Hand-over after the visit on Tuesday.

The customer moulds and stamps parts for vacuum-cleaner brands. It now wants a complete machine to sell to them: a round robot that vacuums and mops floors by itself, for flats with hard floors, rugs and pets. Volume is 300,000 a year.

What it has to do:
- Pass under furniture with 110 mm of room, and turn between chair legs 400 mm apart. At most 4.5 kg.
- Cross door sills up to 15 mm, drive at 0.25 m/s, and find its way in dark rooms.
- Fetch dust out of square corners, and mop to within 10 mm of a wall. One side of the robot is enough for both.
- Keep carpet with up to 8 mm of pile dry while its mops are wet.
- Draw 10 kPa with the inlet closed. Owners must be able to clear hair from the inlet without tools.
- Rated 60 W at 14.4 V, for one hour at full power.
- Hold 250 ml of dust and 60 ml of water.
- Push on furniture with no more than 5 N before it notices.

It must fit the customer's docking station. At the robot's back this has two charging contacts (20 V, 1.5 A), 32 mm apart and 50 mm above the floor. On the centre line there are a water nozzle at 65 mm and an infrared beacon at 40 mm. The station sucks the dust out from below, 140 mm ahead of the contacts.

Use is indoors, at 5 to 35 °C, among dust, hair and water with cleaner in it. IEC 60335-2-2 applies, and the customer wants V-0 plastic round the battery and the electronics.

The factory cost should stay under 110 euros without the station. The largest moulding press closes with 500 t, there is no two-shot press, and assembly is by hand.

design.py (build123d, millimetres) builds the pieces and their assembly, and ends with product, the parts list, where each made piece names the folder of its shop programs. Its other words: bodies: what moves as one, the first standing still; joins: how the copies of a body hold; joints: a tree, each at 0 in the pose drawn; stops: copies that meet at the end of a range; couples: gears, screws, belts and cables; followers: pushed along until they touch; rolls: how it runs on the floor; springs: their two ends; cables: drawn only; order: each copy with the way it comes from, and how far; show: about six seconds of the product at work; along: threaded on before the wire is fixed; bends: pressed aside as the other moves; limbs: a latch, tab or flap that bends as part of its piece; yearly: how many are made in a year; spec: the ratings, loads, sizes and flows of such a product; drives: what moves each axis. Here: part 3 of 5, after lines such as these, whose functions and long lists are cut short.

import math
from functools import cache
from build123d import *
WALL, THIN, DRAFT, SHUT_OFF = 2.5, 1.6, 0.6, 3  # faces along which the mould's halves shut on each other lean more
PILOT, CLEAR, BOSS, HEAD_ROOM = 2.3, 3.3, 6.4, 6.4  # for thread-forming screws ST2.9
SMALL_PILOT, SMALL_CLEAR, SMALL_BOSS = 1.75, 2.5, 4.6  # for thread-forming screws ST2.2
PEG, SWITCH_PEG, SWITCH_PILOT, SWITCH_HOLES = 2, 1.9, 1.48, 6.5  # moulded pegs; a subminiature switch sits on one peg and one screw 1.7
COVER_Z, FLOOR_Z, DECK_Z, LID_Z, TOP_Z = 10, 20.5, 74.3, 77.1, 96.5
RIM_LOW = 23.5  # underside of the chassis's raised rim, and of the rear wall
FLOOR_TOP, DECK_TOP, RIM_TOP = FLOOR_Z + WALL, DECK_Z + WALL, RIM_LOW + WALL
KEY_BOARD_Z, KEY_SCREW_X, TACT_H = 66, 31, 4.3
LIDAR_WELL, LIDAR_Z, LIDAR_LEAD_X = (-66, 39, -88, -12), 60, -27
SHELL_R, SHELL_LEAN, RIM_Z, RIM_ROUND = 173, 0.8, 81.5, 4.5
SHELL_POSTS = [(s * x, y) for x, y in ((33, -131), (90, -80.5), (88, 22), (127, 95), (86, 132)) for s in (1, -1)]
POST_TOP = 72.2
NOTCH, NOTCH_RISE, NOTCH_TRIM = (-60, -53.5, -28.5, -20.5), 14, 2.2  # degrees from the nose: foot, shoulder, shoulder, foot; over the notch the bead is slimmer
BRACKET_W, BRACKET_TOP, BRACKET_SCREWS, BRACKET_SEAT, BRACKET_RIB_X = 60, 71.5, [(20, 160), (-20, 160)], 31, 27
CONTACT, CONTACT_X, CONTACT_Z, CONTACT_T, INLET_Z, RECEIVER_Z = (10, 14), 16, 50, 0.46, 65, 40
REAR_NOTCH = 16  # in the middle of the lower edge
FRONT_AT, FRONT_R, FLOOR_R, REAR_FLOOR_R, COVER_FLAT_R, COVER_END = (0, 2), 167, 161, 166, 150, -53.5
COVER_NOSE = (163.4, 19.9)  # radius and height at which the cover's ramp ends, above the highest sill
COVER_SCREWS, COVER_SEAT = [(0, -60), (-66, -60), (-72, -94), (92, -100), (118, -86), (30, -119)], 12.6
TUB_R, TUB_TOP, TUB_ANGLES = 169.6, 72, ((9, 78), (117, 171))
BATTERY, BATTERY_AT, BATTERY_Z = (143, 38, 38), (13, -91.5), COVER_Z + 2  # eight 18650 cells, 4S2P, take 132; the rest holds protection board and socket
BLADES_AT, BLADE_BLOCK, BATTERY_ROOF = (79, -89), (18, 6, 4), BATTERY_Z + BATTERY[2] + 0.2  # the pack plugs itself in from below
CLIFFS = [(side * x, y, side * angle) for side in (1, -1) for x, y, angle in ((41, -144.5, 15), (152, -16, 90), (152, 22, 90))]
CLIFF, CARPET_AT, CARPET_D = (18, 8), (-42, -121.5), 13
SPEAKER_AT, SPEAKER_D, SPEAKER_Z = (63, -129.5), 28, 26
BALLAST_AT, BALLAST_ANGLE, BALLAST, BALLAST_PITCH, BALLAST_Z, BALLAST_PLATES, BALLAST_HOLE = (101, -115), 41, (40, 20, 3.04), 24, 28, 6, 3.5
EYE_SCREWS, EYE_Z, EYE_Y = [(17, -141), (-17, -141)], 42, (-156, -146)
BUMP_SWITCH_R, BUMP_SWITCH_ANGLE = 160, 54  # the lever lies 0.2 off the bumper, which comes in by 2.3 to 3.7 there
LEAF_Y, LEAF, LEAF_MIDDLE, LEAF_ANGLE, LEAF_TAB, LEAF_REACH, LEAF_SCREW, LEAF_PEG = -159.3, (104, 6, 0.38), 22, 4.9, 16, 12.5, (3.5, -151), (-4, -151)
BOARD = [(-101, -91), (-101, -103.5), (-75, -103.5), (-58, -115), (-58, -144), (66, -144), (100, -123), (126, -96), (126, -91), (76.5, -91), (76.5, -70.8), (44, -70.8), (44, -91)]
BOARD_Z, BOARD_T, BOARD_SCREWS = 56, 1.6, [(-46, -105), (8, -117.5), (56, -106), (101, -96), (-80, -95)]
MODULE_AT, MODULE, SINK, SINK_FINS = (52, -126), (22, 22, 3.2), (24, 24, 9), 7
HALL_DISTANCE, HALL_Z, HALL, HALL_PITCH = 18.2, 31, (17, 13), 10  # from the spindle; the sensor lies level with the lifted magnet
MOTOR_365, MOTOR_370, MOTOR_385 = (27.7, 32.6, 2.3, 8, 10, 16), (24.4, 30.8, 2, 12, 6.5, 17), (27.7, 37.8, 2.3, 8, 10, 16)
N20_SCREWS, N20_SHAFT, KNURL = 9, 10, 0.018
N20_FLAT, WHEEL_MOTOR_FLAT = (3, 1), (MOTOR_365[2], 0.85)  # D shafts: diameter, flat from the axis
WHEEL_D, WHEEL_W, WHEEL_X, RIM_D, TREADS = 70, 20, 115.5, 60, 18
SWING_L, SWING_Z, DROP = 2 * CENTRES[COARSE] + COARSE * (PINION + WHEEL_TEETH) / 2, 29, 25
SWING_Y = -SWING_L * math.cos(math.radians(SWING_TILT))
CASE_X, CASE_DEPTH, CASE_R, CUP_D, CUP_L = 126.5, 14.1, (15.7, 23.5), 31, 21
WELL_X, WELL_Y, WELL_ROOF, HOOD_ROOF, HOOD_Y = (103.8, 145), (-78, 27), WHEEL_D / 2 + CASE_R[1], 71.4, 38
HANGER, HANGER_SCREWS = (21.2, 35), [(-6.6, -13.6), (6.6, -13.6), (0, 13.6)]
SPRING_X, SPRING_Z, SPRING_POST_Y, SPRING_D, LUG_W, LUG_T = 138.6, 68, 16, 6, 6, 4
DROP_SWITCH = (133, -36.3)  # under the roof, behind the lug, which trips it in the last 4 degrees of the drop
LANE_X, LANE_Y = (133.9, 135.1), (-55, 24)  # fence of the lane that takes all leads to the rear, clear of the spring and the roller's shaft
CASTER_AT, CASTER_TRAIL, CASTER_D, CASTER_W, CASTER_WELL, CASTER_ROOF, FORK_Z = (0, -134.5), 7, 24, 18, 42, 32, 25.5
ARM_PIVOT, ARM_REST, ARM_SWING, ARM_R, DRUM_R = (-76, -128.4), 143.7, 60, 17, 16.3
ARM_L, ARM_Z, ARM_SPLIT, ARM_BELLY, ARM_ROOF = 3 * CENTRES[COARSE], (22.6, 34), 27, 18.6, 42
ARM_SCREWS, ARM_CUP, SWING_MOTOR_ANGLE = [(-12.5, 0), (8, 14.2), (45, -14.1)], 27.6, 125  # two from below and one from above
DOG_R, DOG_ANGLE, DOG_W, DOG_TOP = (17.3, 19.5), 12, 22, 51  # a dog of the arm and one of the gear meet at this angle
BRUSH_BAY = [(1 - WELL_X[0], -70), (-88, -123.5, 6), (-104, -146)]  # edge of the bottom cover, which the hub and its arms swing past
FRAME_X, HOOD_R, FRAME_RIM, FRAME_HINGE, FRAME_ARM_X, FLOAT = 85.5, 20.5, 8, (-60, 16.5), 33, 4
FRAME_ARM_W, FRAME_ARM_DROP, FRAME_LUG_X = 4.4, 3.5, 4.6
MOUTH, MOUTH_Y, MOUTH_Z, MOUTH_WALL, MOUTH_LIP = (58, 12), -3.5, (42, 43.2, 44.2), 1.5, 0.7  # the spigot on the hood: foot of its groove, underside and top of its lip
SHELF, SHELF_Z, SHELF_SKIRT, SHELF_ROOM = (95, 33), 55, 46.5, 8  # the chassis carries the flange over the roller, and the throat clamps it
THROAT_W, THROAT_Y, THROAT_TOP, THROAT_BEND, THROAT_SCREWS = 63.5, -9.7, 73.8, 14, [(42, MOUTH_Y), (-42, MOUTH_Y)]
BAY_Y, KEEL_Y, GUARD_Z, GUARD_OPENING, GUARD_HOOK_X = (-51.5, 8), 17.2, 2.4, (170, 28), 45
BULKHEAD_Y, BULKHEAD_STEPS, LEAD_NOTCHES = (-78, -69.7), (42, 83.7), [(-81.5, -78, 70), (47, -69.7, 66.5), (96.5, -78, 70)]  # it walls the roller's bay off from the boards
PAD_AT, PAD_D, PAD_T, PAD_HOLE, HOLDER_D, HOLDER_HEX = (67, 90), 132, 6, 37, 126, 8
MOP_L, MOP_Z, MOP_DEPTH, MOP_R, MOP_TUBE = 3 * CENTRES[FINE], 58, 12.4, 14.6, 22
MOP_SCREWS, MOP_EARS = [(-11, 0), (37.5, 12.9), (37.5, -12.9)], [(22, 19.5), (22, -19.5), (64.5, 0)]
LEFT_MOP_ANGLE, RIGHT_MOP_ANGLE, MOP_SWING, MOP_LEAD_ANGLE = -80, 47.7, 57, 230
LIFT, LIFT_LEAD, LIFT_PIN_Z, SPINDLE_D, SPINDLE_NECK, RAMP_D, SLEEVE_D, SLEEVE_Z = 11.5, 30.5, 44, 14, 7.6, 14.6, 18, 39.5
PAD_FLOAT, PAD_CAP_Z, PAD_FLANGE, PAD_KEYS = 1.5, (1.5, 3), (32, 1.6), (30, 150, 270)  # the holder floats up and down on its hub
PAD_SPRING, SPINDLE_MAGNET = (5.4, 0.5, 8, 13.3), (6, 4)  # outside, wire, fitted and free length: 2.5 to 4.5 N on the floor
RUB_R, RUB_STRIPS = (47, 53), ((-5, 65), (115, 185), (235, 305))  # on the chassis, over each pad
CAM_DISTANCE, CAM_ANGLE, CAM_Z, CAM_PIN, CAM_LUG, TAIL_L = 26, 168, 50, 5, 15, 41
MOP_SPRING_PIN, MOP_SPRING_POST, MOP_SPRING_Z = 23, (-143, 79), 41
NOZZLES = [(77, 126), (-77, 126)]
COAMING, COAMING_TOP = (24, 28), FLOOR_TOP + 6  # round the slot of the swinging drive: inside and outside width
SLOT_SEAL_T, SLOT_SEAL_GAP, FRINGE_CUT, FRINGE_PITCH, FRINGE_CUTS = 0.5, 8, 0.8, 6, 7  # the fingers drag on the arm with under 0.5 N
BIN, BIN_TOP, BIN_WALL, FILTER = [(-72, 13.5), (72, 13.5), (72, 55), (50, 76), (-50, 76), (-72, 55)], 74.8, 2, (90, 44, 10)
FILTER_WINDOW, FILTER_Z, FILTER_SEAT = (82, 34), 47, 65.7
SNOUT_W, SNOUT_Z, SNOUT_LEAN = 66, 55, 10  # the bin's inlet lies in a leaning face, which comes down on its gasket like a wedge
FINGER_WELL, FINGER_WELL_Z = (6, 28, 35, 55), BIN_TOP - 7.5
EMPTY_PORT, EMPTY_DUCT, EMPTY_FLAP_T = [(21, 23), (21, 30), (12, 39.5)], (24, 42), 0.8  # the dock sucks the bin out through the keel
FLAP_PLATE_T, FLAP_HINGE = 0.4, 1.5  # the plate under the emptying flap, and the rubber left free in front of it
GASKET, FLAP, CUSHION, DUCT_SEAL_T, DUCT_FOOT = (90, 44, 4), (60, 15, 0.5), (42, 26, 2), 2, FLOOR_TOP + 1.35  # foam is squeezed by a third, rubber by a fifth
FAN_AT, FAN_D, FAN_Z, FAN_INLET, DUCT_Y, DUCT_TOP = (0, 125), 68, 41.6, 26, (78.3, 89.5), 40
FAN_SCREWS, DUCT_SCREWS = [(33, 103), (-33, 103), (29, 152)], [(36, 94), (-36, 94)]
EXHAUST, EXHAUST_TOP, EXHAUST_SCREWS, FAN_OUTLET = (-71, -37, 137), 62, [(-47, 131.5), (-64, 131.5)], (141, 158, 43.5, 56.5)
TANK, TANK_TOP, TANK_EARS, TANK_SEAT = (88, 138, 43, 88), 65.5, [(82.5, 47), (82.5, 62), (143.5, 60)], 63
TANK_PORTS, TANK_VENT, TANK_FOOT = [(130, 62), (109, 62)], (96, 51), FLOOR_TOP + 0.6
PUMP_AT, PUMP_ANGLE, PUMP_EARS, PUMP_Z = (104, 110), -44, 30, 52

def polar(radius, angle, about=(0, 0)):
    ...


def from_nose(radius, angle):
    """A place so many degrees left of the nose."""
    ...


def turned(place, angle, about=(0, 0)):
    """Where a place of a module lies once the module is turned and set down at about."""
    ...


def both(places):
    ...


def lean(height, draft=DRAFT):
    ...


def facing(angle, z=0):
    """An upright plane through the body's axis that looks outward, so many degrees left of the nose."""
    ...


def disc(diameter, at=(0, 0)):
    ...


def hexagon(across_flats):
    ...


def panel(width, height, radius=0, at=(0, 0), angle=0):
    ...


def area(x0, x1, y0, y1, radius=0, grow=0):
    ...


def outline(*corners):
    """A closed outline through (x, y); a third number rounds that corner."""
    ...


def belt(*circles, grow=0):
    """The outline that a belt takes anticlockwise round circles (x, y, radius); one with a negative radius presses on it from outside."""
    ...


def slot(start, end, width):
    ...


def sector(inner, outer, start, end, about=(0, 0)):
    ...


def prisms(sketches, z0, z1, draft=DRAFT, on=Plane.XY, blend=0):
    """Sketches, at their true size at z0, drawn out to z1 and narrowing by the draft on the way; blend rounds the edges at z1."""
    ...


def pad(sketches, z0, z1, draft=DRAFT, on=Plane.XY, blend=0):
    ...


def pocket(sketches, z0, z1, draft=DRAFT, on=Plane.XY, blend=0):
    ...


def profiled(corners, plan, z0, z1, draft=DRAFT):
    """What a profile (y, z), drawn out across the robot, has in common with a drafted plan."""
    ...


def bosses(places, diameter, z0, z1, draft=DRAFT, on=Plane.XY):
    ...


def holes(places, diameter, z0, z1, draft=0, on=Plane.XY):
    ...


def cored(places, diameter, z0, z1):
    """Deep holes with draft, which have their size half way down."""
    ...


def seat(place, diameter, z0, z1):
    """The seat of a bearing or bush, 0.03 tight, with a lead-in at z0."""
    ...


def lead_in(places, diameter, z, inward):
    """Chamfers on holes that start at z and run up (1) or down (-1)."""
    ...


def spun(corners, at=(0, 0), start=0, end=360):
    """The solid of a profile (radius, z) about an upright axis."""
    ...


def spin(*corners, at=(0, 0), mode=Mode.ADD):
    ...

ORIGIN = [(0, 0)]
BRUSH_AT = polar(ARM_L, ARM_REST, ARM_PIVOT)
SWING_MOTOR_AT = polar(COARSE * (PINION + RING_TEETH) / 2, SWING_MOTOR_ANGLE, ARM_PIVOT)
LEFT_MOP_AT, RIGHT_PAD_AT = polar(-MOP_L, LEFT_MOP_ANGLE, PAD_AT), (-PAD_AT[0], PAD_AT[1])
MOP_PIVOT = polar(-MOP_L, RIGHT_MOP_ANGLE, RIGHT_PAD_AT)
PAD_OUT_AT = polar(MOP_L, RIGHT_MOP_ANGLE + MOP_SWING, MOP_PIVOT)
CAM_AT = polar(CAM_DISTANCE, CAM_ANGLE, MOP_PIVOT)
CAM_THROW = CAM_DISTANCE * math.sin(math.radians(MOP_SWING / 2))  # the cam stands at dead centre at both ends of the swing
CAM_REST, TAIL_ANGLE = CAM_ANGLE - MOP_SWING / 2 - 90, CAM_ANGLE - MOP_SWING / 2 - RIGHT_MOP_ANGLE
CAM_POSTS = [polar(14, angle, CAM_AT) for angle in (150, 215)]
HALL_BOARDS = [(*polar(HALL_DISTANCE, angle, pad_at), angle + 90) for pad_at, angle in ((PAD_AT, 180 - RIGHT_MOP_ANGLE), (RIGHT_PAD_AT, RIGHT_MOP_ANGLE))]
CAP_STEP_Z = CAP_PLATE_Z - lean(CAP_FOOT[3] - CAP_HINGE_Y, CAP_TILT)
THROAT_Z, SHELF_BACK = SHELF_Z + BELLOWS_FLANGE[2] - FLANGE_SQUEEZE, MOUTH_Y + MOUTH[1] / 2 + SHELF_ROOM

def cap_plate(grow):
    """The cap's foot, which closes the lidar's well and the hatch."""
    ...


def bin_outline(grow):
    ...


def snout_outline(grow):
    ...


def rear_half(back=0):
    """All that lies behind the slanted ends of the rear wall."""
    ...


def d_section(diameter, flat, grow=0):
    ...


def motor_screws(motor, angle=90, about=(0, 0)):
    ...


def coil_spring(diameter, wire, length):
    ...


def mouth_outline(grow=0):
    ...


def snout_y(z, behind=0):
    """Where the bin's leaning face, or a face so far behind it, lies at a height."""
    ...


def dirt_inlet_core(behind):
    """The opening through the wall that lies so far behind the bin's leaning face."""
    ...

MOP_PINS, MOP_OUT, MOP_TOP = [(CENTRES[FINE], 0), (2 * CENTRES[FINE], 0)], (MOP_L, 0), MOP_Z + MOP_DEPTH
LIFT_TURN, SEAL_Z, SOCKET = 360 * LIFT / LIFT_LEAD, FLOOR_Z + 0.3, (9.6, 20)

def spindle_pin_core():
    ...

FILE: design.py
@cache
def make_mop_spindle():
    shoulder, top, roof = SLEEVE_Z - LIFT - 0.5, LIFT_PIN_Z + 2.6, SOCKET[1] + SPINDLE_MAGNET[1]
    with BuildPart() as spindle:
        bosses(ORIGIN, SPINDLE_D + 0.1, SOCKET[0], shoulder, 0.5)
        holes(ORIGIN, SPINDLE_D - 3.2, shoulder, roof + 1.5, 1)
        bosses(ORIGIN, SPINDLE_NECK + 0.1, roof + 1.5, top, 0.5)
        holes(ORIGIN, 3.8, top, roof + 1.5, 0.5)
        pocket(hexagon(HOLDER_HEX + 0.3), *SOCKET, 0.5)
        lead_in(ORIGIN, HOLDER_HEX + 1.4, SOCKET[0], 1)
        holes(ORIGIN, SPINDLE_MAGNET[0] - 0.09, SOCKET[1], roof)  # the magnet is pressed in cold
        lead_in(ORIGIN, SPINDLE_MAGNET[0] - 0.2, SOCKET[1], 1)
        add(spindle_pin_core(), mode=Mode.SUBTRACT)
    return spindle.part


PAD_FLANGE_Z = PAD_CAP_Z[1] + PAD_FLOAT, PAD_CAP_Z[1] + PAD_FLOAT + PAD_FLANGE[1]
PAD_NECK, PAD_CHAMBER, PAD_FLAT = SPINDLE_D + 0.6, PAD_FLANGE[0] + 0.4, PAD_FLANGE[0] / 2 - 0.7


def pad_keys(width):
    return [panel(6, width, at=polar(PAD_FLANGE[0] / 2 - 0.2, angle), angle=angle) for angle in PAD_KEYS]


@cache
def make_pad_hub():
    """It hangs on the spindle's magnet, and drives the holder by three notches."""
    top = SOCKET[1] - 0.15
    with BuildPart() as hub:
        pad(disc(PAD_FLANGE[0]) - pad_keys(3.3) - panel(12, 2, at=(0, PAD_FLAT + 1)), *PAD_FLANGE_Z, 0)  # the flat keeps the gate off the holder
        bosses(ORIGIN, PAD_NECK, PAD_FLANGE_Z[1], SOCKET[0])
        pad(hexagon(HOLDER_HEX), SOCKET[0], top, 0.5)
        pocket(disc(PAD_NECK - 3) - disc(8.6), PAD_FLANGE_Z[0], SOCKET[0] - 1.8, 2)
        holes(ORIGIN, PAD_SPRING[0] + 0.5, PAD_FLANGE_Z[0], PAD_CAP_Z[1] + PAD_SPRING[2], DRAFT)
        cored(ORIGIN, PILOT, top, top - 7.2)
        holes(ORIGIN, 5.3, top, top - 1.6, 45)
    return hub.part


@cache
def make_pad_holder():
    top, cup, rim, roof = PAD_T + 1.8, PAD_HOLE - 1, HOLDER_D / 2, PAD_FLANGE_Z[1] + PAD_FLOAT
    with BuildPart() as holder:
        spin((PAD_CHAMBER / 2, PAD_CAP_Z[0]), (cup / 2 - 0.2, PAD_CAP_Z[0], 0.8), (cup / 2, PAD_T), (rim, PAD_T), (rim - 0.2, top + 1), (rim - 1.6, top + 1), (rim - 1.8, top), (cup / 2 + 0.4, top), (cup / 2, top + 1),
             (PAD_NECK / 2 + 0.15, top + 1), (PAD_NECK / 2 + 0.2, roof), (PAD_CHAMBER / 2 - 0.07, roof))
        pad([panel(rim - cup / 2, 1.2, at=polar((rim + cup / 2) / 2 - 1, angle), angle=angle) for angle in range(0, 360, 60)], top, top + 1, 1)
        pad([key & disc(PAD_CHAMBER + 0.6) for key in pad_keys(3)], roof, PAD_CAP_Z[1])
        pocket([sector(34, 44, angle + 8, angle + 52) for angle in range(0, 360, 60)], PAD_T, top, 0)  # water drips through these
    return holder.part


@cache
def make_pad_cap():
    """Welded into the holder; the spring stands on it."""
    with BuildPart() as cap:
        bosses(ORIGIN, PAD_CHAMBER - 0.04, *PAD_CAP_Z)
        bosses(ORIGIN, PAD_SPRING[0] - 1.4, PAD_CAP_Z[1], PAD_CAP_Z[1] + 2, 5)
    return cap.part


@cache
def make_pad_spring():
    return coil_spring(*PAD_SPRING[:3])


@cache
def make_mop_pad():
    with BuildPart() as cloth:
        pad(disc(PAD_D) - disc(PAD_HOLE), 0, PAD_T, 0)  # microfibre pile on a loop backing
    return cloth.part


def mop_way(width):
    """What the swinging drive's tube sweeps, at a width."""
    return sector(MOP_L - width / 2, MOP_L + width / 2, RIGHT_MOP_ANGLE, RIGHT_MOP_ANGLE + MOP_SWING, MOP_PIVOT) + disc(width, RIGHT_PAD_AT) + disc(width, PAD_OUT_AT)


@cache
def make_slot_seal():
    """Two fringed lips on the coaming keep splashes out of the slot; the tube bends their fingers aside as it swings."""
    reach, out = COAMING[0] - 1, RIGHT_MOP_ANGLE + MOP_SWING
    cuts = [panel(reach, FRINGE_CUT, at=polar(MOP_L, angle, MOP_PIVOT), angle=angle) for angle in (out - k * FRINGE_PITCH for k in range(FRINGE_CUTS))]
    cuts += [panel(reach / 2, FRINGE_CUT, at=polar(reach / 4, out + angle, PAD_OUT_AT), angle=out + angle) for angle in (45, 90, 135)]
    with BuildPart() as seal:
        pad(mop_way(COAMING[1]) - mop_way(SLOT_SEAL_GAP) - disc(MOP_TUBE - 0.4, RIGHT_PAD_AT) - cuts, 0, SLOT_SEAL_T, 0)
    return seal.part


@cache
def make_mop_cam():
    top = CAM_Z + N20_SHAFT
    with BuildPart() as cam:
        pad(belt((0, 0, 4.2), (CAM_THROW, 0, 3.2)), top - 2.5, top + 0.5, 0)
        bosses(ORIGIN, 7, top - 2.5, CAM_Z + 3.4)
        pad(sector(3, 7.6, -CAM_LUG, CAM_LUG), top - 2.5, CAM_Z + 3.5)  # meets the stop on the plate at both dead centres
        bosses([(CAM_THROW, 0)], CAM_PIN + 0.1, top + 0.5, MOP_TOP - 2, 0.5)
        holes([(CAM_THROW, 0)], 2, top - 2.5, MOP_TOP - 3.5, 1)
        pocket(d_section(*N20_FLAT, -0.08), CAM_Z, top + 0.5, 0)
    return cam.part


@cache
def make_cam_motor_plate():
    posts = [(x - CAM_AT[0], y - CAM_AT[1]) for x, y in CAM_POSTS]
    with BuildPart() as plate:
        pad(belt((0, 0, 7.8), *[(*post, 4) for post in posts]), 0, THIN, 0)
        pad(sector(6.2, 7.7, CAM_REST + 180 + MOP_SWING + CAM_LUG, CAM_REST + 360 - CAM_LUG), THIN, 6)  # stop
        holes(posts, CLEAR, 0, THIN)
        holes(ORIGIN, 4.2, 0, THIN)
        holes([(0, side * N20_SCREWS / 2) for side in (1, -1)], 1.8, 0, THIN)
    return plate.part


# Bin, ducts, tank and rear bracket

BIN_FLOOR, BIN_REAR = FLOOR_TOP + BIN_WALL, BIN[3][1]


def bin_cores():
    """The dirt inlet in the snout; the socket of the filter, and the window at its bottom."""
    socket = prisms(panel(*FILTER[:2], 2, (0, FILTER_Z)), -BIN_REAR - 1, -FILTER_SEAT, DRAFT, Plane.XZ)
    return dirt_inlet_core(BIN_WALL / 2) + socket + prisms(panel(*FILTER_WINDOW, 3, (0, FILTER_Z)), -FILTER_SEAT, -FILTER_SEAT + 3, 0, Plane.XZ)


def empty_flap_corners(grow=0):
    """The flap laps over the port; its front edge is glued to the bin."""
    (x0, y0), (x1, y1), (x2, y2) = EMPTY_PORT
    lap = 1.5 + grow
    side = [(x0 + lap, y0 - 3.5 - lap, 1), (x1 + lap, y1 + 0.4 * lap, 2), (x2 + 0.4 * lap, y2 + lap, 2)]
    return side + [(-x, y, radius) for x, y, radius in side[::-1]]


@cache
def make_emptying_flap():
    """The robot's own suction holds it shut, and the dock's draws it open."""
    with BuildPart() as flap:
        pad(outline(*empty_flap_corners()), 0, EMPTY_FLAP_T, 0)
    return flap.part


@cache
def make_flap_plate():
    """Glued under the emptying flap, it keeps suction from drawing the rubber into the port."""
    front = EMPTY_PORT[0][1] + FLAP_HINGE
    with BuildPart() as plate:
        pad(outline(*[(x, max(y, front), radius) for x, y, radius in empty_flap_corners()]), 0, FLAP_PLATE_T, 0)
    return plate.part


@cache
def make_dust_bin():
    """The dock empties it through the port in its floor; the filter comes out for washing."""
    half, foot = FILTER[0] / 2 + 2.2, SNOUT_Z - 4
    snout = lambda inset: profiled([(snout_y(BIN_TOP, inset), BIN_TOP), (snout_y(foot, inset), foot), (20, foot), (20, BIN_TOP)], panel(SNOUT_W - 2 * inset, 60), BIN_TOP, foot)
    with BuildPart() as dust_bin:
        pad(bin_outline(0), BIN_TOP, FLOOR_TOP)
        chamfer(dust_bin.faces().sort_by(Axis.Z)[0].edges(), 1.4)  # leads it past the gaskets
        add(snout(0))
        pocket(bin_outline(-BIN_WALL), BIN_TOP, BIN_FLOOR, blend=1)
        add(snout(BIN_WALL), mode=Mode.SUBTRACT)
        pocket(outline(*empty_flap_corners(0.3)), FLOOR_TOP, FLOOR_TOP + EMPTY_FLAP_T, 0)
        pocket(outline(*[(x, y, 2) for x, y in EMPTY_PORT], *[(-x, y, 2) for x, y in EMPTY_PORT[::-1]]), FLOOR_TOP, BIN_FLOOR, 0)
        pad(area(-half, half, FILTER_SEAT - 2.1, BIN_REAR - 1), BIN_FLOOR, FILTER_Z + FILTER[1] / 2 + 1.8)
        add(bin_cores(), mode=Mode.SUBTRACT)
    return dust_bin.part


@cache
def make_bin_lid():
    wells = lambda grow: [area(s * FINGER_WELL[0], s * FINGER_WELL[1], *FINGER_WELL[2:], 4, grow) for s in (1, -1)]
    with BuildPart() as lid:
        pad(bin_outline(0) + snout_outline(0), BIN_TOP, DECK_TOP, 0)
        pad(bin_outline(-BIN_WALL - 0.05) - bin_outline(-BIN_WALL - 1.4), BIN_TOP, BIN_TOP - 2.5)  # tongue of the weld
        pad(wells(BIN_WALL), BIN_TOP, FINGER_WELL_Z - 1.5, 3, blend=3)
        pocket(wells(0), DECK_TOP, FINGER_WELL_Z, 3, blend=1.5)
    return lid.part


@cache
def make_bin_flap():
    with BuildPart() as flap:
        pad(panel(*FLAP[:2], 2), 0, FLAP[2], 0)
    return flap.part


@cache
def make_filter_gasket():
    with BuildPart() as gasket:
        pad(panel(*GASKET[:2], 4) - panel(*FILTER_WINDOW, 3), 0, GASKET[2], 0)
    return gasket.part


@cache
def make_fan_cushion():
    with BuildPart() as cushion:
        pad(disc(CUSHION[0]) - disc(CUSHION[1]), 0, CUSHION[2], 0)
    return cushion.part


def duct_seal_corners():
    half, (front, rear), tip = FILTER_WINDOW[0] / 2 + 6, DUCT_Y, FAN_AT[1] + 21.5
    side = [(half, front - 0.8, 1), (half, rear + 0.5, 1), (26, rear + 0.5, 1), (22, tip, 20)]
    return side + [(-x, y, radius) for x, y, radius in side[::-1]]


@cache
def make_duct_seal():
    with BuildPart() as seal:
        pad(outline(*duct_seal_corners()), 0, DUCT_SEAL_T, 0)
    return seal.part


def duct_core():
    return prisms(panel(*FILTER_WINDOW, 3, (0, FILTER_Z)), -DUCT_Y[0] + 1, -DUCT_Y[0] - 2.6, 0, Plane.XZ)

@cache
def make_fan_duct():
    """An open trough, screwed down on a sheet of foam, from the filter to the underside of the fan."""
    half, plate, top = FILTER_WINDOW[0] / 2 + 5.5, DUCT_TOP - 2, FILTER_Z + FILTER_WINDOW[1] / 2 + 5.5
    throat = lambda grow: area(-half, half, *DUCT_Y, 3, grow)
    trough = lambda grow: belt((-18, DUCT_Y[1], 6), (18, DUCT_Y[1], 6), (*FAN_AT, 20), grow=grow)
    with BuildPart() as duct:
        pad(throat(0), plate, top)
        pad([throat(0), trough(0.6)], plate, DUCT_FOOT)
        ears = [(*place, 4.4) for place in (DUCT_SCREWS[1], DUCT_SCREWS[0], FAN_SCREWS[2])]
        pad(belt(*ears, (*FAN_AT, 27)) + disc(8.8, FAN_SCREWS[0]) + disc(8.8, FAN_SCREWS[1]), plate, DUCT_TOP, 0)
        pocket(throat(-1.8), FLOOR_TOP, top - 1.8, blend=0.5)
        pocket(trough(-1.4), FLOOR_TOP, plate, blend=1)
        holes([FAN_AT], FAN_INLET, plate, DUCT_TOP)
        holes(FAN_SCREWS + DUCT_SCREWS, CLEAR, plate, DUCT_TOP)
        add(duct_core(), mode=Mode.SUBTRACT)
    return duct.part


def exhaust_core():
    return prisms(area(*FAN_OUTLET, 2, -1.5), EXHAUST[1] + 1, EXHAUST[1] - 3, 0, Plane.YZ)


@cache
def make_exhaust_duct():
    (x0, x1, y0), plate, reach = EXHAUST, EXHAUST_TOP - 2, SHELL_R - WALL - 1
    with BuildPart() as duct:
        pad(area(x0, x1, y0, SHELL_R, 3) & disc(2 * reach), plate, FLOOR_TOP)
        pocket(area(x0, x1, y0, SHELL_R + 5, 3, -1.6), FLOOR_TOP, plate, blend=0.8)
        pocket(disc(400) - disc(2 * (REAR_FLOOR_R - WALL - 0.3)), FLOOR_TOP, RIM_TOP + 0.1, 0)
        pad((area(x0, x1, y0, SHELL_R, 3) & disc(2 * reach)) + [slot(place, (place[0], y0 + 2), 8.4) for place in EXHAUST_SCREWS], plate, EXHAUST_TOP, 0)
        holes(EXHAUST_SCREWS, CLEAR, plate, EXHAUST_TOP)
        add(exhaust_core(), mode=Mode.SUBTRACT)
    return duct.part


@cache
def make_water_tank():
    with BuildPart() as tank:
        pad(area(*TANK, 6), TANK_TOP, TANK_FOOT, blend=2.6)
        pad([slot((x, y), (min(max(x, TANK[0] + 4), TANK[1] - 4), y), 8) for x, y in TANK_EARS], TANK_TOP, TANK_SEAT, 0)
        pocket(area(*TANK, 6, -THIN), TANK_TOP, TANK_FOOT + THIN, blend=1)
        holes(TANK_EARS, CLEAR, TANK_SEAT, TANK_TOP)
    return tank.part


@cache
def make_tank_lid():
    top = TANK_TOP + THIN
    with BuildPart() as lid:
        pad(area(*TANK, 6), TANK_TOP, top, 0)
        pad(area(*TANK, 6, -THIN - 0.05) - area(*TANK, 6, -THIN - 1.3), TANK_TOP, TANK_TOP - 2, 2)  # tongue of the weld
        bosses(TANK_PORTS[:1], 7, TANK_TOP, TANK_TOP - 4)
        bosses(TANK_PORTS[1:], 7.6, TANK_TOP, FLOOR_TOP + 3.4, 0.5)  # dip pipe
        holes(TANK_PORTS[1:], 4.6, FLOOR_TOP + 3.4, TANK_TOP - 4, 0.5)
        cored(TANK_PORTS, 4.14, top, TANK_TOP - 4)
        holes([TANK_VENT], 2, TANK_TOP, top)  # under a membrane that lets air through, and no water
    return lid.part


CONTACT_FACE, CONTACT_GRIP, CONTACT_LUG, CONTACT_BEND = SHELL_R - 2.6, 1.85, 2.5, 0.5  # the contacts lie on a flat in the bracket, and grip its wall


def bracket_core():
    """All that the side core forms: the flat, the slots for the contacts, and the bores for the valve and the receiver."""
    at = facing(180)
    cuts = prisms(area(-BRACKET_W / 2 + 5, BRACKET_W / 2 - 5, RECEIVER_Z - 5, INLET_Z + 4.5, 3), SHELL_R + 1, CONTACT_FACE, 5, at)
    cuts += prisms([disc(6.1, (0, z)) for z in (INLET_Z, RECEIVER_Z)], SHELL_R, CONTACT_FACE - 2.8, 0, at)
    inner = CONTACT[1] / 2 - CONTACT_T
    slots = [area(x - CONTACT[0] / 2 - 0.1, x + CONTACT[0] / 2 + 0.1, CONTACT_Z + s * (inner - 0.35), CONTACT_Z + s * (inner + 1.2)) for x in (CONTACT_X, -CONTACT_X) for s in (1, -1)]
    return cuts + prisms(slots, SHELL_R, CONTACT_FACE - 2.8, 0, at)


@cache
def make_rear_bracket():
    plan = area(-BRACKET_W / 2, BRACKET_W / 2, CONTACT_FACE - 2, SHELL_R + 1) & disc(2 * SHELL_R)
    with BuildPart() as bracket:
        pad(plan, RIM_TOP + 0.1, BRACKET_TOP)
        pad(plan - disc(2 * (SHELL_R - WALL)), RIM_TOP + 0.1, RIM_LOW, 0)
        pocket(panel(REAR_NOTCH, 12, at=(0, SHELL_R)), RIM_LOW, RIM_TOP + 0.1, 0)
        pad([slot(place, (place[0], CONTACT_FACE - 4.5), 8) for place in BRACKET_SCREWS], BRACKET_SEAT, BRACKET_SEAT + 2.2, 0)
        holes(BRACKET_SCREWS, CLEAR, BRACKET_SEAT, BRACKET_SEAT + 3)
        add(bracket_core(), mode=Mode.SUBTRACT)
    return bracket.part


def contact_strip(leg=0):
    """A U of strip; its face lies on z = 0 and its legs go down through the bracket. Without a length, they are folded in behind the wall."""
    half = CONTACT[1] / 2 - CONTACT_T

    def side(grow):
        foot = (half + grow, -leg) if leg else (half + grow, -CONTACT_GRIP - grow, CONTACT_BEND + grow)
        corners = [(half + grow, grow, CONTACT_BEND + grow), foot]
        return outline(*corners, *[(-y, *rest) for y, *rest in corners[::-1]])

    with BuildPart() as contact:
        pad(side(CONTACT_T) - side(0) - panel(2 * (half - CONTACT_LUG), 2, at=(0, -CONTACT_GRIP)), -CONTACT[0] / 2, CONTACT[0] / 2, 0, Plane.YZ)
        holes(ORIGIN, 2, -1, 1)  # pilot of the die
    return contact.part


@cache
def make_charging_contact():
    return contact_strip()


# Chassis, bottom cover and what is screwed to them

ARM_ROOM, TOWER_TOP, SWITCH_Z = ARM_R + 3, CASTER_ROOF + WALL, ARM_ROOF + WALL
LEAF_BEND = 1.6


def hanger_place(side):
    return Pos(side * WHEEL_X, SWING_Y, SWING_Z) * Rot(0, 0, 90 - 90 * side)


def at_places(location, places):
    return [tuple((location * Pos(x, y)).position)[:2] for x, y in places]


HANGER_PLACES = [place for side in (1, -1) for place in at_places(hanger_place(side), HANGER_SCREWS)]
LEFT_MOP_POSTS = [turned(ear, LEFT_MOP_ANGLE, LEFT_MOP_AT) for ear in MOP_EARS]
PUMP_POSTS = [polar(side * PUMP_EARS / 2, PUMP_ANGLE, PUMP_AT) for side in (1, -1)]
BALLAST_POSTS = [polar(side * BALLAST_PITCH / 2, BALLAST_ANGLE, BALLAST_AT) for side in (1, -1)]
SWING_MOTOR_SCREWS = [polar(side * N20_SCREWS / 2, SWING_MOTOR_ANGLE + 90, SWING_MOTOR_AT) for side in (1, -1)]
DROP_SCREWS, DROP_PEGS = (both([(DROP_SWITCH[0] + side * SWITCH_HOLES / 2, DROP_SWITCH[1])]) for side in (-1, 1))
BUMP_SWITCH_PLACES = {s: (from_nose(BUMP_SWITCH_R, s * BUMP_SWITCH_ANGLE), 180 + s * BUMP_SWITCH_ANGLE) for s in (1, -1)}
BUMP_SCREWS, BUMP_PEGS = ([polar(side * SWITCH_HOLES / 2, angle, place) for place, angle in BUMP_SWITCH_PLACES.values()] for side in (-1, 1))
FRAME_LUGS = [(s * FRAME_ARM_X + t * FRAME_LUG_X, FRAME_HINGE[0]) for s in (1, -1) for t in (1, -1)]
HALL_SCREWS, HALL_PEGS = ([polar(side * HALL_PITCH / 2, angle, (x, y)) for x, y, angle in HALL_BOARDS] for side in (1, -1))


def arm_room(grow):
    """The brush arm at rest, and all that it sweeps."""
    swept = belt((*ARM_PIVOT, ARM_ROOM), (*BRUSH_AT, DRUM_R + 1), (*polar(ARM_L, ARM_REST + ARM_SWING, ARM_PIVOT), ARM_ROOM + 2), (*from_nose(FRONT_R, NOTCH[3] - 3.5), 12), grow=grow)
    return swept + area(-SHELL_R, BRUSH_AT[0], ARM_PIVOT[1], WELL_Y[0] - WALL - 0.1, grow=grow)


def arm_room_front(inset=0):
    """The cone on which the walls and the roof of the brush arm's well end."""
    return prisms(disc(2 * (FRONT_R - 0.3 - inset), FRONT_AT), FLOOR_Z, SWITCH_Z, SHUT_OFF)[0]


def motor_buttresses(inset=0, top=SWING_Z + 18):
    """Leaning frames round the notches for the wheel motors."""
    return prisms([area(s * (WELL_X[0] - WALL - 1.6), s * (WELL_X[0] + 2), SWING_Y - 18.5, SWING_Y + 18.5, grow=-inset) for s in (1, -1)], FLOOR_Z, top, SHUT_OFF)


def shelf_outline(grow=0):
    return area(-SHELF[0] / 2, SHELF[0] / 2, MOUTH_Y - SHELF[1] / 2, KEEL_Y + 10, 4, grow)


def front_bulkhead():
    """From one wheel's hood round the roller's and the wheels' motors to the other, along the back of the battery's box."""
    side, (front, rear), (start, end) = WELL_X[0] - WALL / 2, BULKHEAD_Y, BULKHEAD_STEPS
    box_x, box_y = BATTERY_AT[0] - (BATTERY[0] + 1 + WALL) / 2, BATTERY_AT[1] + (BATTERY[1] + 1 + WALL) / 2
    corners = [(-side, 2 - HOOD_Y), (-side, front), (box_x, front), (box_x, box_y), (start, box_y), (start, rear), (end, rear), (end, front), (side, front), (side, 2 - HOOD_Y)]
    return Sketch() + [area(x0, x1, y0, y1, grow=WALL / 2) for (x0, y0), (x1, y1) in zip(corners, corners[1:])]


def rub_strip(start, end, about):
    return sector(*RUB_R, start, end, about) + [disc(RUB_R[1] - RUB_R[0], polar(sum(RUB_R) / 2, angle, about)) for angle in (start, end)]


def screw_posts(places, top, foot=FLOOR_TOP, pilot=PILOT):
    """Tall bosses, cored from below."""
    bosses(places, BOSS + 0.2 + 2 * lean(top - foot, 0.7), foot, top, 0.7)
    holes(places, pilot, top, top - 8.5)
    if top - foot > 14:
        holes(places, 3.6 + 2 * lean(top - foot - 8, 0.7), foot - WALL - 0.5, top - 10, 0.7)


@cache
def make_chassis():
    floor = lambda grow: disc(2 * (FLOOR_R + grow), FRONT_AT) + (disc(2 * (REAR_FLOOR_R + grow)) & area(-200, 200, 14 - grow, 200))
    channels = lambda grow: [area(s * WELL_X[0], s * WELL_X[1], *WELL_Y, 2, grow) for s in (1, -1)]
    hoods = lambda grow: [area(s * WELL_X[0], s * (CASE_X + 0.5), -HOOD_Y, HOOD_Y, 2, grow) for s in (1, -1)]
    battery = lambda grow: panel(BATTERY[0] + 1 + 2 * grow, BATTERY[1] + 1 + 2 * grow, 2 + grow, BATTERY_AT)
    wedge = lambda grow: area(-45 - grow, 45 + grow, KEEL_Y - grow, 60 + grow) - [disc(PAD_D + 6 - 2 * grow, place) for place in (PAD_AT, RIGHT_PAD_AT)]
    duct = lambda grow: area(-EMPTY_DUCT[0], EMPTY_DUCT[0], 0, EMPTY_DUCT[1], grow=grow)
    battery_top, roof_top, bay_x = BATTERY_ROOF, WELL_ROOF + WALL, WELL_X[0] - WALL
    with BuildPart() as chassis:
        # floor with a raised rim
        pad(floor(0), RIM_LOW, FLOOR_Z, 0)
        pad((disc(2 * FRONT_R, FRONT_AT) & area(-200, 200, -200, 4)) + disc(2 * FLOOR_R, FRONT_AT) + (disc(2 * (SHELL_R - WALL - 0.4)) & rear_half(WALL + 1.6)), RIM_LOW, RIM_TOP, 0)
        pocket(floor(-WALL), RIM_TOP, FLOOR_TOP, 0)
        pad([rub_strip(*angles, place) for place in (PAD_AT, RIGHT_PAD_AT) for angles in RUB_STRIPS], FLOOR_Z, FLOOR_Z - 0.5, 0)
        pad([sector(TUB_R - WALL - 0.3, TUB_R, *angles) for angles in TUB_ANGLES], RIM_TOP, TUB_TOP, 0.5)  # rear wall of the tub
        # bay of the roller and the three motors beside it; bulkheads that reach the deck shut it off from the boards
        pocket([area(-bay_x, bay_x, *BAY_Y), area(41, bay_x, -68.2, BAY_Y[0]), area(88, bay_x, -76, BAY_Y[0]), area(-83, -bay_x, -76, BAY_Y[0])], FLOOR_Z, FLOOR_TOP, 0)
        pad([front_bulkhead(), *[area(s * (SHELF[0] / 2 - 1), s * WELL_X[0], BAY_Y[1], BAY_Y[1] + WALL) for s in (1, -1)]], FLOOR_Z, HOOD_ROOF + WALL)
        pocket(cap_plate(THIN + 0.7), CAP_STEP_Z - 2.1, DECK_Z, 0)
        pocket(area(*LIDAR_WELL, 5, 2.3), LIDAR_Z - 2.3, DECK_Z, -DRAFT)
        holes(SHELL_POSTS[2:4], HEAD_ROOM + 4.2, POST_TOP - 0.3, DECK_Z)
        add([notch for x, y, z in LEAD_NOTCHES for notch in prisms(panel(3, 3, at=(x, y)), z, DECK_Z, -2)], mode=Mode.SUBTRACT)  # for the motors' leads
        add(motor_buttresses())
        # shelf for the bellows, on a skirt that clears the floating hood
        skirt = [(-30, SHELF_Z), (SHELF_BACK + 2.3, SHELF_Z), (SHELF_BACK + 2.7, FLOOR_Z), (BAY_Y[1], FLOOR_Z), (BAY_Y[1], 31), (-4, SHELF_SKIRT), (-30, SHELF_SKIRT)]
        add(profiled(skirt, shelf_outline(), SHELF_Z, FLOOR_Z, -SHUT_OFF))
        pocket(shelf_outline(-2.2) & area(-100, 100, -100, SHELF_BACK + 0.2), SHELF_Z - WALL, FLOOR_Z, -0.5)
        pocket(mouth_outline(SHELF_ROOM), SHELF_Z, SHELF_Z - WALL, 0)
        bosses(THROAT_SCREWS, SMALL_BOSS, SHELF_Z, THROAT_Z, 0)  # these limit the squeeze on the flange
        bosses(THROAT_SCREWS, SMALL_BOSS, SHELF_Z - WALL, THROAT_Z - 7)
        cored(THROAT_SCREWS, SMALL_PILOT, THROAT_Z, THROAT_Z - 5.8)
        # wells, open below: wheels, battery, caster, brush arm
        pad(channels(WALL), FLOOR_Z, roof_top)
        pad(hoods(WALL), FLOOR_Z, HOOD_ROOF + WALL)
        pad([battery(WALL)], FLOOR_Z, battery_top + WALL)
        pad(battery(THIN), FLOOR_Z, COVER_Z + 2.4)
        bosses([CASTER_AT], CASTER_WELL + 2 * WALL, FLOOR_Z, TOWER_TOP)
        add((prisms(arm_room(WALL), FLOOR_Z, SWITCH_Z)[0] & arm_room_front()) - prisms(sector(FLOOR_R, FRONT_R, 230, 260, FRONT_AT), FLOOR_Z, RIM_LOW, 0))
        bosses([polar(ARM_ROOM + WALL, 45, ARM_PIVOT)], 7, FLOOR_TOP, SWITCH_Z)  # webs between this well, the battery's, the wheel's and two posts of the board
        pad([panel(8, 6, at=(-WELL_X[0] - 4.5, WELL_Y[0] - 3.5)), panel(BOSS, 4, at=polar(2.8, ARM_REST + 90, BOARD_SCREWS[4]), angle=ARM_REST)], FLOOR_TOP, SWITCH_Z)
        pad(panel(BOSS, 4, at=polar(3, 90, BOARD_SCREWS[1])), FLOOR_TOP, battery_top + WALL)
        stand = panel(13, 7, 1, from_nose(BUMP_SWITCH_R - 1.5, BUMP_SWITCH_ANGLE), BUMP_SWITCH_ANGLE)  # of the left bumper switch
        pad(stand, RIM_LOW, SWITCH_Z)
        pad(stand & floor(-1), FLOOR_TOP, RIM_LOW, 0)
        pad([wedge(0), area(-bay_x, bay_x, KEEL_Y, KEEL_Y + 2.2)], FLOOR_Z, COVER_Z)  # keel behind the roller
        pad(area(-80, 40, BAY_Y[0] - WALL, BAY_Y[0] - 0.1), FLOOR_TOP, 40)  # wall in front of it
        pad([panel(1.8, 17, at=(x, BAY_Y[0] - 10)) for x in (-52, -12, 12)] + [panel(24, 1.8, at=(s * 90, 29)) for s in (1, -1)], FLOOR_TOP, 38, 0.5)  # ribs
        pocket(channels(0), FLOOR_Z, WELL_ROOF, blend=0.8)
        pocket(hoods(0), FLOOR_Z, HOOD_ROOF, blend=1.2)
        pocket(battery(0.1), COVER_Z, battery_top, 0.5, blend=1.2)
        pocket(disc(CASTER_WELL, CASTER_AT), FLOOR_Z, CASTER_ROOF, blend=1.2)
        pocket(arm_room(0), FLOOR_Z, ARM_ROOF)
        pocket(panel(9, 3, 1, from_nose(BUMP_SWITCH_R - 1.5, BUMP_SWITCH_ANGLE), BUMP_SWITCH_ANGLE), FLOOR_Z, ARM_ROOF - 3.5)
        pocket(wedge(-WALL) - duct(WALL), FLOOR_TOP, COVER_Z + WALL)
        pocket(wedge(-WALL) & duct(0), FLOOR_TOP, COVER_Z)  # duct from the bin to the dock
        # notches for the wheel motors, and the roller's hinge
        pocket([area(s * (bay_x - 2), s * (WELL_X[0] + 1), SWING_Y - 15, SWING_Y + 15) for s in (1, -1)], FLOOR_Z, SWING_Z + 15)
        pad([panel(4.2, 8.4, at=place) for place in FRAME_LUGS], FLOOR_Z, FRAME_HINGE[1] - 2.1)
        pocket(slot(FRAME_HINGE, (FRAME_HINGE[0], 0), 4.25) & area(-100, 0, FRAME_HINGE[1] - 3, 30), -FRAME_ARM_X - 8, FRAME_ARM_X + 8, 0, Plane.YZ)
        # posts
        screw_posts(SHELL_POSTS, POST_TOP)
        screw_posts(LEFT_MOP_POSTS, MOP_TOP - 2.4)
        screw_posts(TANK_EARS, TANK_SEAT)
        screw_posts(EXHAUST_SCREWS, EXHAUST_TOP - 2)
        screw_posts(PUMP_POSTS, PUMP_Z)
        screw_posts(CAM_POSTS, CAM_Z)
        screw_posts(FAN_SCREWS + DUCT_SCREWS, DUCT_TOP - 2)
        screw_posts(BOARD_SCREWS[3:], BOARD_Z, pilot=SMALL_PILOT)
        screw_posts(BOARD_SCREWS[1:2], BOARD_Z, TOWER_TOP, SMALL_PILOT)
        screw_posts(BRACKET_SCREWS, BRACKET_SEAT)
        backing = [area(x - 1.6, x + 1.6, CONTACT_FACE - 11.6, CONTACT_FACE - 2.1) for x in (BRACKET_RIB_X, -BRACKET_RIB_X)]  # takes the dock's push off the bracket's ears
        pad(backing, RIM_LOW, INLET_Z, 0.5)
        pad([rib & disc(2 * REAR_FLOOR_R - 2) for rib in backing], FLOOR_TOP, RIM_LOW, 0)
        screw_posts(BALLAST_POSTS, BALLAST_Z)
        screw_posts(EYE_SCREWS, EYE_Z, TOWER_TOP)
        bosses(BOARD_SCREWS[0:3:2], BOSS, battery_top + WALL, BOARD_Z)
        holes(BOARD_SCREWS[0:3:2], SMALL_PILOT, BOARD_Z, battery_top)
        bosses(COVER_SCREWS, BOSS + 0.2, FLOOR_Z, COVER_SEAT + 2)
        bosses(COVER_SCREWS, BOSS - 1, FLOOR_TOP, FLOOR_TOP + 2)
        holes(COVER_SCREWS, PILOT, COVER_SEAT + 2, FLOOR_TOP + 0.6)
        bosses(HALL_SCREWS + HALL_PEGS, SMALL_BOSS, FLOOR_TOP, HALL_Z)
        bosses(HALL_PEGS, PEG, HALL_Z, HALL_Z + 2, 0)
        holes(HALL_SCREWS, SMALL_PILOT, HALL_Z, FLOOR_Z + 1.2)
        # on the wheel wells: screws of the hangers, slots for the lugs, posts for the springs, pegs and screws of the switches
        lug_end = SWING_Y + LUG_W / 2 / math.cos(math.radians(DROP)) + lean(roof_top - SWING_Z, DROP)
        holes(HANGER_PLACES, CLEAR, WELL_ROOF, roof_top)
        pocket([area(s * (SPRING_X - 2.6), s * (SPRING_X + 2.6), SWING_Y - LUG_W / 2 - 0.6, lug_end) for s in (1, -1)], WELL_ROOF, roof_top, 0)
        pad([panel(4, LUG_W + 0.1, 1, place) for place in both([(SPRING_X, SPRING_POST_Y)])], roof_top, SPRING_Z - 0.5)
        bosses(both([(SPRING_X, SPRING_POST_Y)]), 3.6, SPRING_Z - 0.5, DECK_Z - 0.5)  # the deck keeps the hook on this peg
        for screws, pegs, face, out in ((DROP_SCREWS, DROP_PEGS, WELL_ROOF, -1), (BUMP_SCREWS, BUMP_PEGS, SWITCH_Z, 1)):
            bosses(pegs, SWITCH_PEG, face, face + 3 * out, 0)
            bosses(screws, 3.6, face - WALL * out, face - 6 * out)
            holes(screws, SWITCH_PILOT, face, face - 4.9 * out)
        pocket([area(s * (CASE_X + 3.4), s * (LANE_X[0] - 0.2), DROP_SWITCH[1] + 6, DROP_SWITCH[1] + 14, 1) for s in (1, -1)], WELL_ROOF, roof_top, 0)  # way for the switch's lead
        pad([area(s * LANE_X[0], s * LANE_X[1], *LANE_Y, grow=0.1) for s in (1, -1)], roof_top, DECK_Z - 1, 0.5)
        # on the caster's tower: its sleeve, and the seat of the bumper's leaf
        bosses([CASTER_AT], 12.4, TOWER_TOP, CASTER_ROOF + 8)
        seat(CASTER_AT, 8, CASTER_ROOF, CASTER_ROOF + 4.1)  # flanged bush 4 x 8 x 6, ISO 2795
        holes([CASTER_AT], 4.4, CASTER_ROOF, CASTER_ROOF + 8)  # the clip lies on this lip
        bosses([LEAF_SCREW], SMALL_BOSS, CASTER_ROOF, FORK_Z + 2.7)
        holes([LEAF_SCREW], SMALL_PILOT, TOWER_TOP, FORK_Z + 2.7)
        bosses([LEAF_PEG], PEG, TOWER_TOP, TOWER_TOP + 2, 0)
        # the brush arm's bearing and the seat of its swing motor
        bosses([ARM_PIVOT], ARM_CUP + 4.8, ARM_ROOF, ARM_ROOF - 2.5, 0)
        pocket(sector(DOG_R[0] - 0.4, DOG_R[1] + 0.2, DOG_ANGLE - DOG_W + 0.4, DOG_ANGLE + DOG_W + ARM_SWING, ARM_PIVOT), ARM_ROOF, SWITCH_Z, 0)  # its ends stop the dogs
        holes([ARM_PIVOT], ARM_CUP + 0.25, ARM_ROOF - 2.5, SWITCH_Z, 0.5)
        holes([SWING_MOTOR_AT], 4.2, ARM_ROOF, SWITCH_Z)
        holes(SWING_MOTOR_SCREWS, 1.8, ARM_ROOF, SWITCH_Z)
        # mops: socket of the arm, coaming, ways for the spindles, post of the spring, nozzles
        lead_way = RIGHT_MOP_ANGLE + MOP_LEAD_ANGLE
        pad(sector(MOP_R - 0.6, MOP_R + 1.4, lead_way + MOP_SWING - 345, lead_way - 25, MOP_PIVOT), FLOOR_TOP, FLOOR_TOP + 14, 0.7)  # keeps the arm upright until the deck is on
        pad(mop_way(COAMING[1] + 0.2) - mop_way(COAMING[0] - 0.2), FLOOR_TOP, COAMING_TOP, 1)
        pocket([disc(MOP_TUBE + 0.1, PAD_AT), mop_way(MOP_TUBE + 0.1)], FLOOR_Z - 0.5, FLOOR_TOP, 0)
        bosses([MOP_SPRING_POST], 4.4, FLOOR_TOP, MOP_SPRING_Z - 0.4, 0.5)
        bosses([MOP_SPRING_POST], 3.2, MOP_SPRING_Z - 0.4, MOP_SPRING_Z + 7, 0.5)
        bosses(NOZZLES, 3.8, FLOOR_TOP, FLOOR_TOP + 7, 2)
        holes(NOZZLES, 1.5, FLOOR_Z, FLOOR_TOP + 7)
        # sensors, speaker and the battery's connector
        pocket([panel(CLIFF[0] + 0.2, CLIFF[1] + 0.2, 1, (x, y), angle) for x, y, angle in CLIFFS], FLOOR_Z, FLOOR_TOP, 0)
        holes([CARPET_AT], CARPET_D + 0.1, FLOOR_Z, FLOOR_TOP)
        bosses([SPEAKER_AT], SPEAKER_D + 3, FLOOR_TOP, SPEAKER_Z + 2.5)
        holes([SPEAKER_AT], SPEAKER_D + 0.2, SPEAKER_Z + 2.5, SPEAKER_Z)
        holes([SPEAKER_AT], SPEAKER_D - 3, SPEAKER_Z, FLOOR_TOP, DRAFT)
        holes(grille(), 3, FLOOR_Z, FLOOR_TOP)
        pocket(panel(BLADE_BLOCK[0] + 0.2, BLADE_BLOCK[1] + 0.2, 1, BLADES_AT, 90), battery_top, battery_top + WALL, 0)
    return chassis.part


def grille():
    return [SPEAKER_AT] + [polar(7, angle, SPEAKER_AT) for angle in range(0, 360, 60)]


@cache
def make_bottom_cover():
    top, inside = FLOOR_Z, COVER_Z + 2
    cliffs = lambda grow: [panel(CLIFF[0] + 1 + 2 * grow, CLIFF[1] + 1 + 2 * grow, 1.5 + grow, (x, y), angle) for x, y, angle in CLIFFS if y < COVER_END]
    with BuildPart() as cover:
        spin((0, COVER_Z), (COVER_FLAT_R, COVER_Z), COVER_NOSE, (COVER_NOSE[0] + 0.1, top), (0, top), at=FRONT_AT)
        with BuildPart(mode=Mode.PRIVATE) as room:
            spin((0, inside), (COVER_FLAT_R - 0.7, inside), (FLOOR_R - 2, top - 1.5), (FLOOR_R - 1.9, top), (0, top), at=FRONT_AT)
            pocket([disc(CASTER_WELL + 3.4, CASTER_AT) & area(-30, 30, -170, CASTER_AT[1] + CASTER_WELL / 2 - 4)], inside, top)
            holes([ARM_PIVOT], 11, inside, ARM_Z[0], DRAFT)
            holes(COVER_SCREWS, HEAD_ROOM + 3.4, inside, COVER_SEAT + 2, 3)
            pocket([panel(4.2, 4.2, at=place) for place in FRAME_LUGS], inside, FRAME_HINGE[1] - 2.15, 0)  # close the roller's hinge
        add(room.part, mode=Mode.SUBTRACT)
        pocket([area(-200, 200, COVER_END, 200), *[area(s * (WELL_X[0] - 1), s * 200, WELL_Y[0], 0, 3) for s in (1, -1)]], COVER_Z, top, 0)
        # the brush arm passes over the rim, and the brush's hub through a bay
        pocket(arm_room(0) - disc(16, ARM_PIVOT), top, ARM_BELLY - 1.2, 4)
        pocket(outline(*BRUSH_BAY, (-200, BRUSH_BAY[-1][1]), (-200, BRUSH_BAY[0][1])), COVER_Z, top, 0)
        bosses([ARM_PIVOT], 10.8, ARM_BELLY - 2, ARM_Z[0] - 0.2)
        holes([ARM_PIVOT], 7.2, ARM_Z[0], ARM_Z[0] - 7.5, DRAFT)
        holes([CASTER_AT], CASTER_WELL + 0.2, COVER_Z, top, DRAFT)
        pocket(cliffs(0), top, COVER_Z)
        holes([CARPET_AT], CARPET_D + 1, COVER_Z, inside)
        holes(grille(), 3, COVER_Z, top)
        holes(COVER_SCREWS, HEAD_ROOM, COVER_Z, COVER_SEAT, 2)
        holes(COVER_SCREWS, CLEAR, COVER_Z, top)
    return cover.part


@cache
def make_ballast_plate():
    with BuildPart() as plate:
        pad(panel(*BALLAST[:2], 3), 0, BALLAST[2], 0)
        holes([(side * BALLAST_PITCH / 2, 0) for side in (1, -1)], BALLAST_HOLE, 0, BALLAST[2])
    return plate.part


@cache
def make_bumper_leaf():
    """Two wings that press the bumper forward; z = 0 is the underside of the tab, y = 0 the rear face of the leaf."""
    (length, height, t), bend, half = LEAF, LEAF_BEND, LEAF_MIDDLE / 2
    kink = lambda radius, s: polar(radius, 90 - s * LEAF_ANGLE, (s * half, -t - bend))
    wing = length / 2 - half - math.radians(LEAF_ANGLE) * (bend + t / 2)
    with BuildPart() as leaf:
        with BuildSketch(Plane.XY.offset(-bend - 1)):
            with BuildLine():
                for radius in (bend, bend + t):
                    Line((-half, radius - t - bend), (half, radius - t - bend))
                    for s in (1, -1):
                        CenterArc((s * half, -t - bend), radius, 90, -s * LEAF_ANGLE)
                        Line(kink(radius, s), polar(wing, 90 - s * (90 + LEAF_ANGLE), kink(radius, s)))
                for s in (1, -1):
                    Line(*[polar(wing, 90 - s * (90 + LEAF_ANGLE), kink(radius, s)) for radius in (bend, bend + t)])
            make_face()
        extrude(amount=1 - height)
        tab = outline((-t, -bend - 1), (-t, t, bend + t), (LEAF_REACH, t), (LEAF_REACH, 0), (0, 0, bend), (0, -bend - 1))
        pad(tab, -LEAF_TAB / 2, LEAF_TAB / 2, 0, Plane.YZ)
        holes([(LEAF_SCREW[0], LEAF_SCREW[1] - LEAF_Y)], SMALL_CLEAR, 0, t)
        holes([(LEAF_PEG[0], LEAF_PEG[1] - LEAF_Y)], PEG + 0.15, 0, t)
    return leaf.part


MOP_SPRING_AT = polar(MOP_SPRING_PIN, RIGHT_MOP_ANGLE, MOP_PIVOT)
MOP_SPRING = (5, 0.5, math.dist(MOP_SPRING_AT, MOP_SPRING_POST) - 3.9)  # outside, wire, fitted length


@cache
def make_mop_spring():
    return coil_spring(*MOP_SPRING)


# Circuit boards, bare

BOARD_POSTS = [place for place in SHELL_POSTS if place[1] < BOARD[0][1]]
KEY_BOARD = (2 * KEY_SCREW_X + 8, 15)


@cache
def make_main_board():
    with BuildPart() as board:
        pad(outline(*BOARD), 0, BOARD_T, 0)
        holes(BOARD_SCREWS, 2.4, 0, BOARD_T)
        holes(BOARD_POSTS, 8.4, 0, BOARD_T)
    return board.part


def sink_section():
    """An extruded comb, across by up."""
    width, _, height = SINK
    pitch = (width - 1.2) / (SINK_FINS - 1)
    gaps = [k * pitch - width / 2 + 1.2 for k in range(SINK_FINS - 1)][::-1]
    return [(-width / 2, 0), (width / 2, 0), (width / 2, height), *[corner for x in gaps for corner in ((x + pitch - 1.2, height), (x + pitch - 1.2, 2), (x, 2), (x, height))], (-width / 2, height)]


@cache
def make_heat_sink():
    with BuildPart() as sink:
        pad(outline(*sink_section()), -SINK[1] / 2, SINK[1] / 2, 0, Plane.YZ)
    return sink.part


@cache
def make_key_board():
    with BuildPart() as board:
        pad(panel(*KEY_BOARD), 0, BOARD_T, 0)
        holes(both([(KEY_SCREW_X, 0)]), 2.4, 0, BOARD_T)
    return board.part


@cache
def make_hall_board():
    with BuildPart() as board:
        pad(panel(*HALL), 0, BOARD_T, 0)
        holes([(HALL_PITCH / 2, 0)], 2.4, 0, BOARD_T)
        holes([(-HALL_PITCH / 2, 0)], PEG + 0.2, 0, BOARD_T)
    return board.part


# Bought parts

def pan_screw(diameter, length, head, height, point):
    """A cross-recessed pan head screw; the origin lies under the head."""
    tip = [(0.1 * diameter, -length), (diameter / 2, 0.8 * diameter - length)] if point else [(0.38 * diameter, -length), (diameter / 2, 0.1 * diameter - length)]
    with BuildPart() as screw:
        spin((0, -length), *tip, (diameter / 2, 0), (head / 2, 0), (head / 2, height / 2), (0.32 * head, height), (0, height))
        pocket([panel(0.55 * head, 0.14 * head, angle=angle) for angle in (0, 90)], height, height / 3, 0)
    return screw.part


@cache
def tapping_screw(diameter, length):
    return pan_screw(diameter, length, *{1.7: (3.2, 1.41), 2.2: (4.2, 1.83), 2.9: (5.5, 2.41)}[diameter], True)


@cache
def make_cap_screw():
    """ST2.2 with a washer head."""
    with BuildPart() as screw:
        add(Pos(0, 0, 0.5) * pan_screw(2.2, 7, 4.2, 1.6, True))
        bosses(ORIGIN, 7, 0, 0.5, 0)
    return screw.part

@cache
def make_keeper_screw():
    """ST2.9 with a flat countersunk head, whose top lies at the origin."""
    with BuildPart() as screw:
        spin((0, -6.5), (0.3, -6.5), (1.45, -4.2), (1.45, -1.35), (2.75, -0.05), (2.75, 0), (0, 0))
        pocket([panel(2.9, 0.7, angle=angle) for angle in (0, 90)], 0, -1.1, 0)
    return screw.part


@cache
def machine_screw(diameter, length):
    return pan_screw(diameter, length, *{1.6: (3.2, 1.3), 2: (4, 1.6), 2.5: (5, 2.1), 3: (5.6, 2.4)}[diameter], False)  # ISO 7045


@cache
def round_part(outside, bore, length, bevel=0.2):
    """A dowel pin, magnet, bush or bearing ring."""
    with BuildPart() as part:
        spin((bore / 2, 0), (outside / 2 - bevel, 0), (outside / 2, bevel), (outside / 2, length - bevel), (outside / 2 - bevel, length), (bore / 2, length))
    return part.part


def bearing_rings(bore, outside, width):
    race = bore + 0.32 * (outside - bore)
    return round_part(race, bore, width, 0.05), round_part(outside, race + 0.1, width, 0.3)


@cache
def make_flanged_bush():
    with BuildPart() as bush:
        spin((2, -2), (6, -2), (6, 0), (4, 0), (4, 3.8), (3.8, 4), (2, 4))
    return bush.part


@cache
def make_e_clip():
    with BuildPart() as clip:
        pad(disc(7) - disc(3.2) - outline((-1.3, 0), (1.3, 0), (2, -4), (-2, -4)), 0, 0.6, 0)
    return clip.part


@cache
def make_lip_seal():
    with BuildPart() as seal:
        spin((9.7, 0), (9.7, 3), (7.6, 3), (SPINDLE_D / 2 - 0.3, 1.4), (7.6, 0))
    return seal.part


@cache
def motor_can(motor, encoder=False):
    """A brushed motor; its face lies on z = 0 and its shaft points up."""
    can, length, shaft, _, boss, _ = motor
    with BuildPart() as body:
        spin((0, 2), (boss / 2, 2), (boss / 2, 0), (can / 2, 0, 0.9), (can / 2, 5.5 - length), (can / 2 - 0.5, 5.5 - length), (can / 2 - 0.5, -length), (boss / 2, -length), (boss / 2, -length - 2), (0, -length - 2))
        pad([panel(0.5, 2.6, at=(side * can / 3, 0)) for side in (1, -1)], -length, -length - 3.2, 0)  # terminals
        if encoder:
            bosses(ORIGIN, can - 3, -length - 2, -length - 3.4, 0)  # Hall board
            bosses(ORIGIN, 14, -length - 3.4, -length - 7, 0)  # magnet disc under its cap
        holes(ORIGIN, shaft + 0.04, 2, -8)
        holes(motor_screws(motor), 2.5, 0, -4)
    return body.part


@cache
def motor_shaft(motor):
    with BuildPart() as shaft:
        bosses(ORIGIN, motor[2], -7.9, 2.2, 0)
        pad(d_section(*WHEEL_MOTOR_FLAT) if motor == MOTOR_365 else disc(motor[2] + KNURL), 2.2, motor[3], 0)  # flatted or knurled end
        add(spun([(0, -8), (motor[2], -8), (motor[2], motor[3] - motor[2] / 2 - 0.3), (motor[2] / 2 - 0.3, motor[3]), (0, motor[3])]), mode=Mode.INTERSECT)  # point
    return shaft.part


@cache
def make_gear_motor():
    """N20: a 12 x 10 gearbox on a flatted can."""
    with BuildPart() as motor:
        pad(panel(12, 10), 0, -9, 0)
        pad(disc(12) & panel(13, 10), -9, -24, 0)
        bosses(ORIGIN, 4, 0, 0.8, 0)
        bosses(ORIGIN, 5, -24, -25, 0)
        pad([panel(0.4, 1.8, at=(x, 0)) for x in (4, -4)], -24, -26.5, 0)
        holes(ORIGIN, 3.06, 0.8, -6)
        holes(both([(N20_SCREWS / 2, 0)]), 1.6, 0, -3)
    return motor.part


@cache
def make_gear_motor_shaft():
    with BuildPart() as shaft:
        bosses(ORIGIN, 3, -5.9, 1, 0)
        pad(d_section(*N20_FLAT), 1, N20_SHAFT, 0)
    return shaft.part
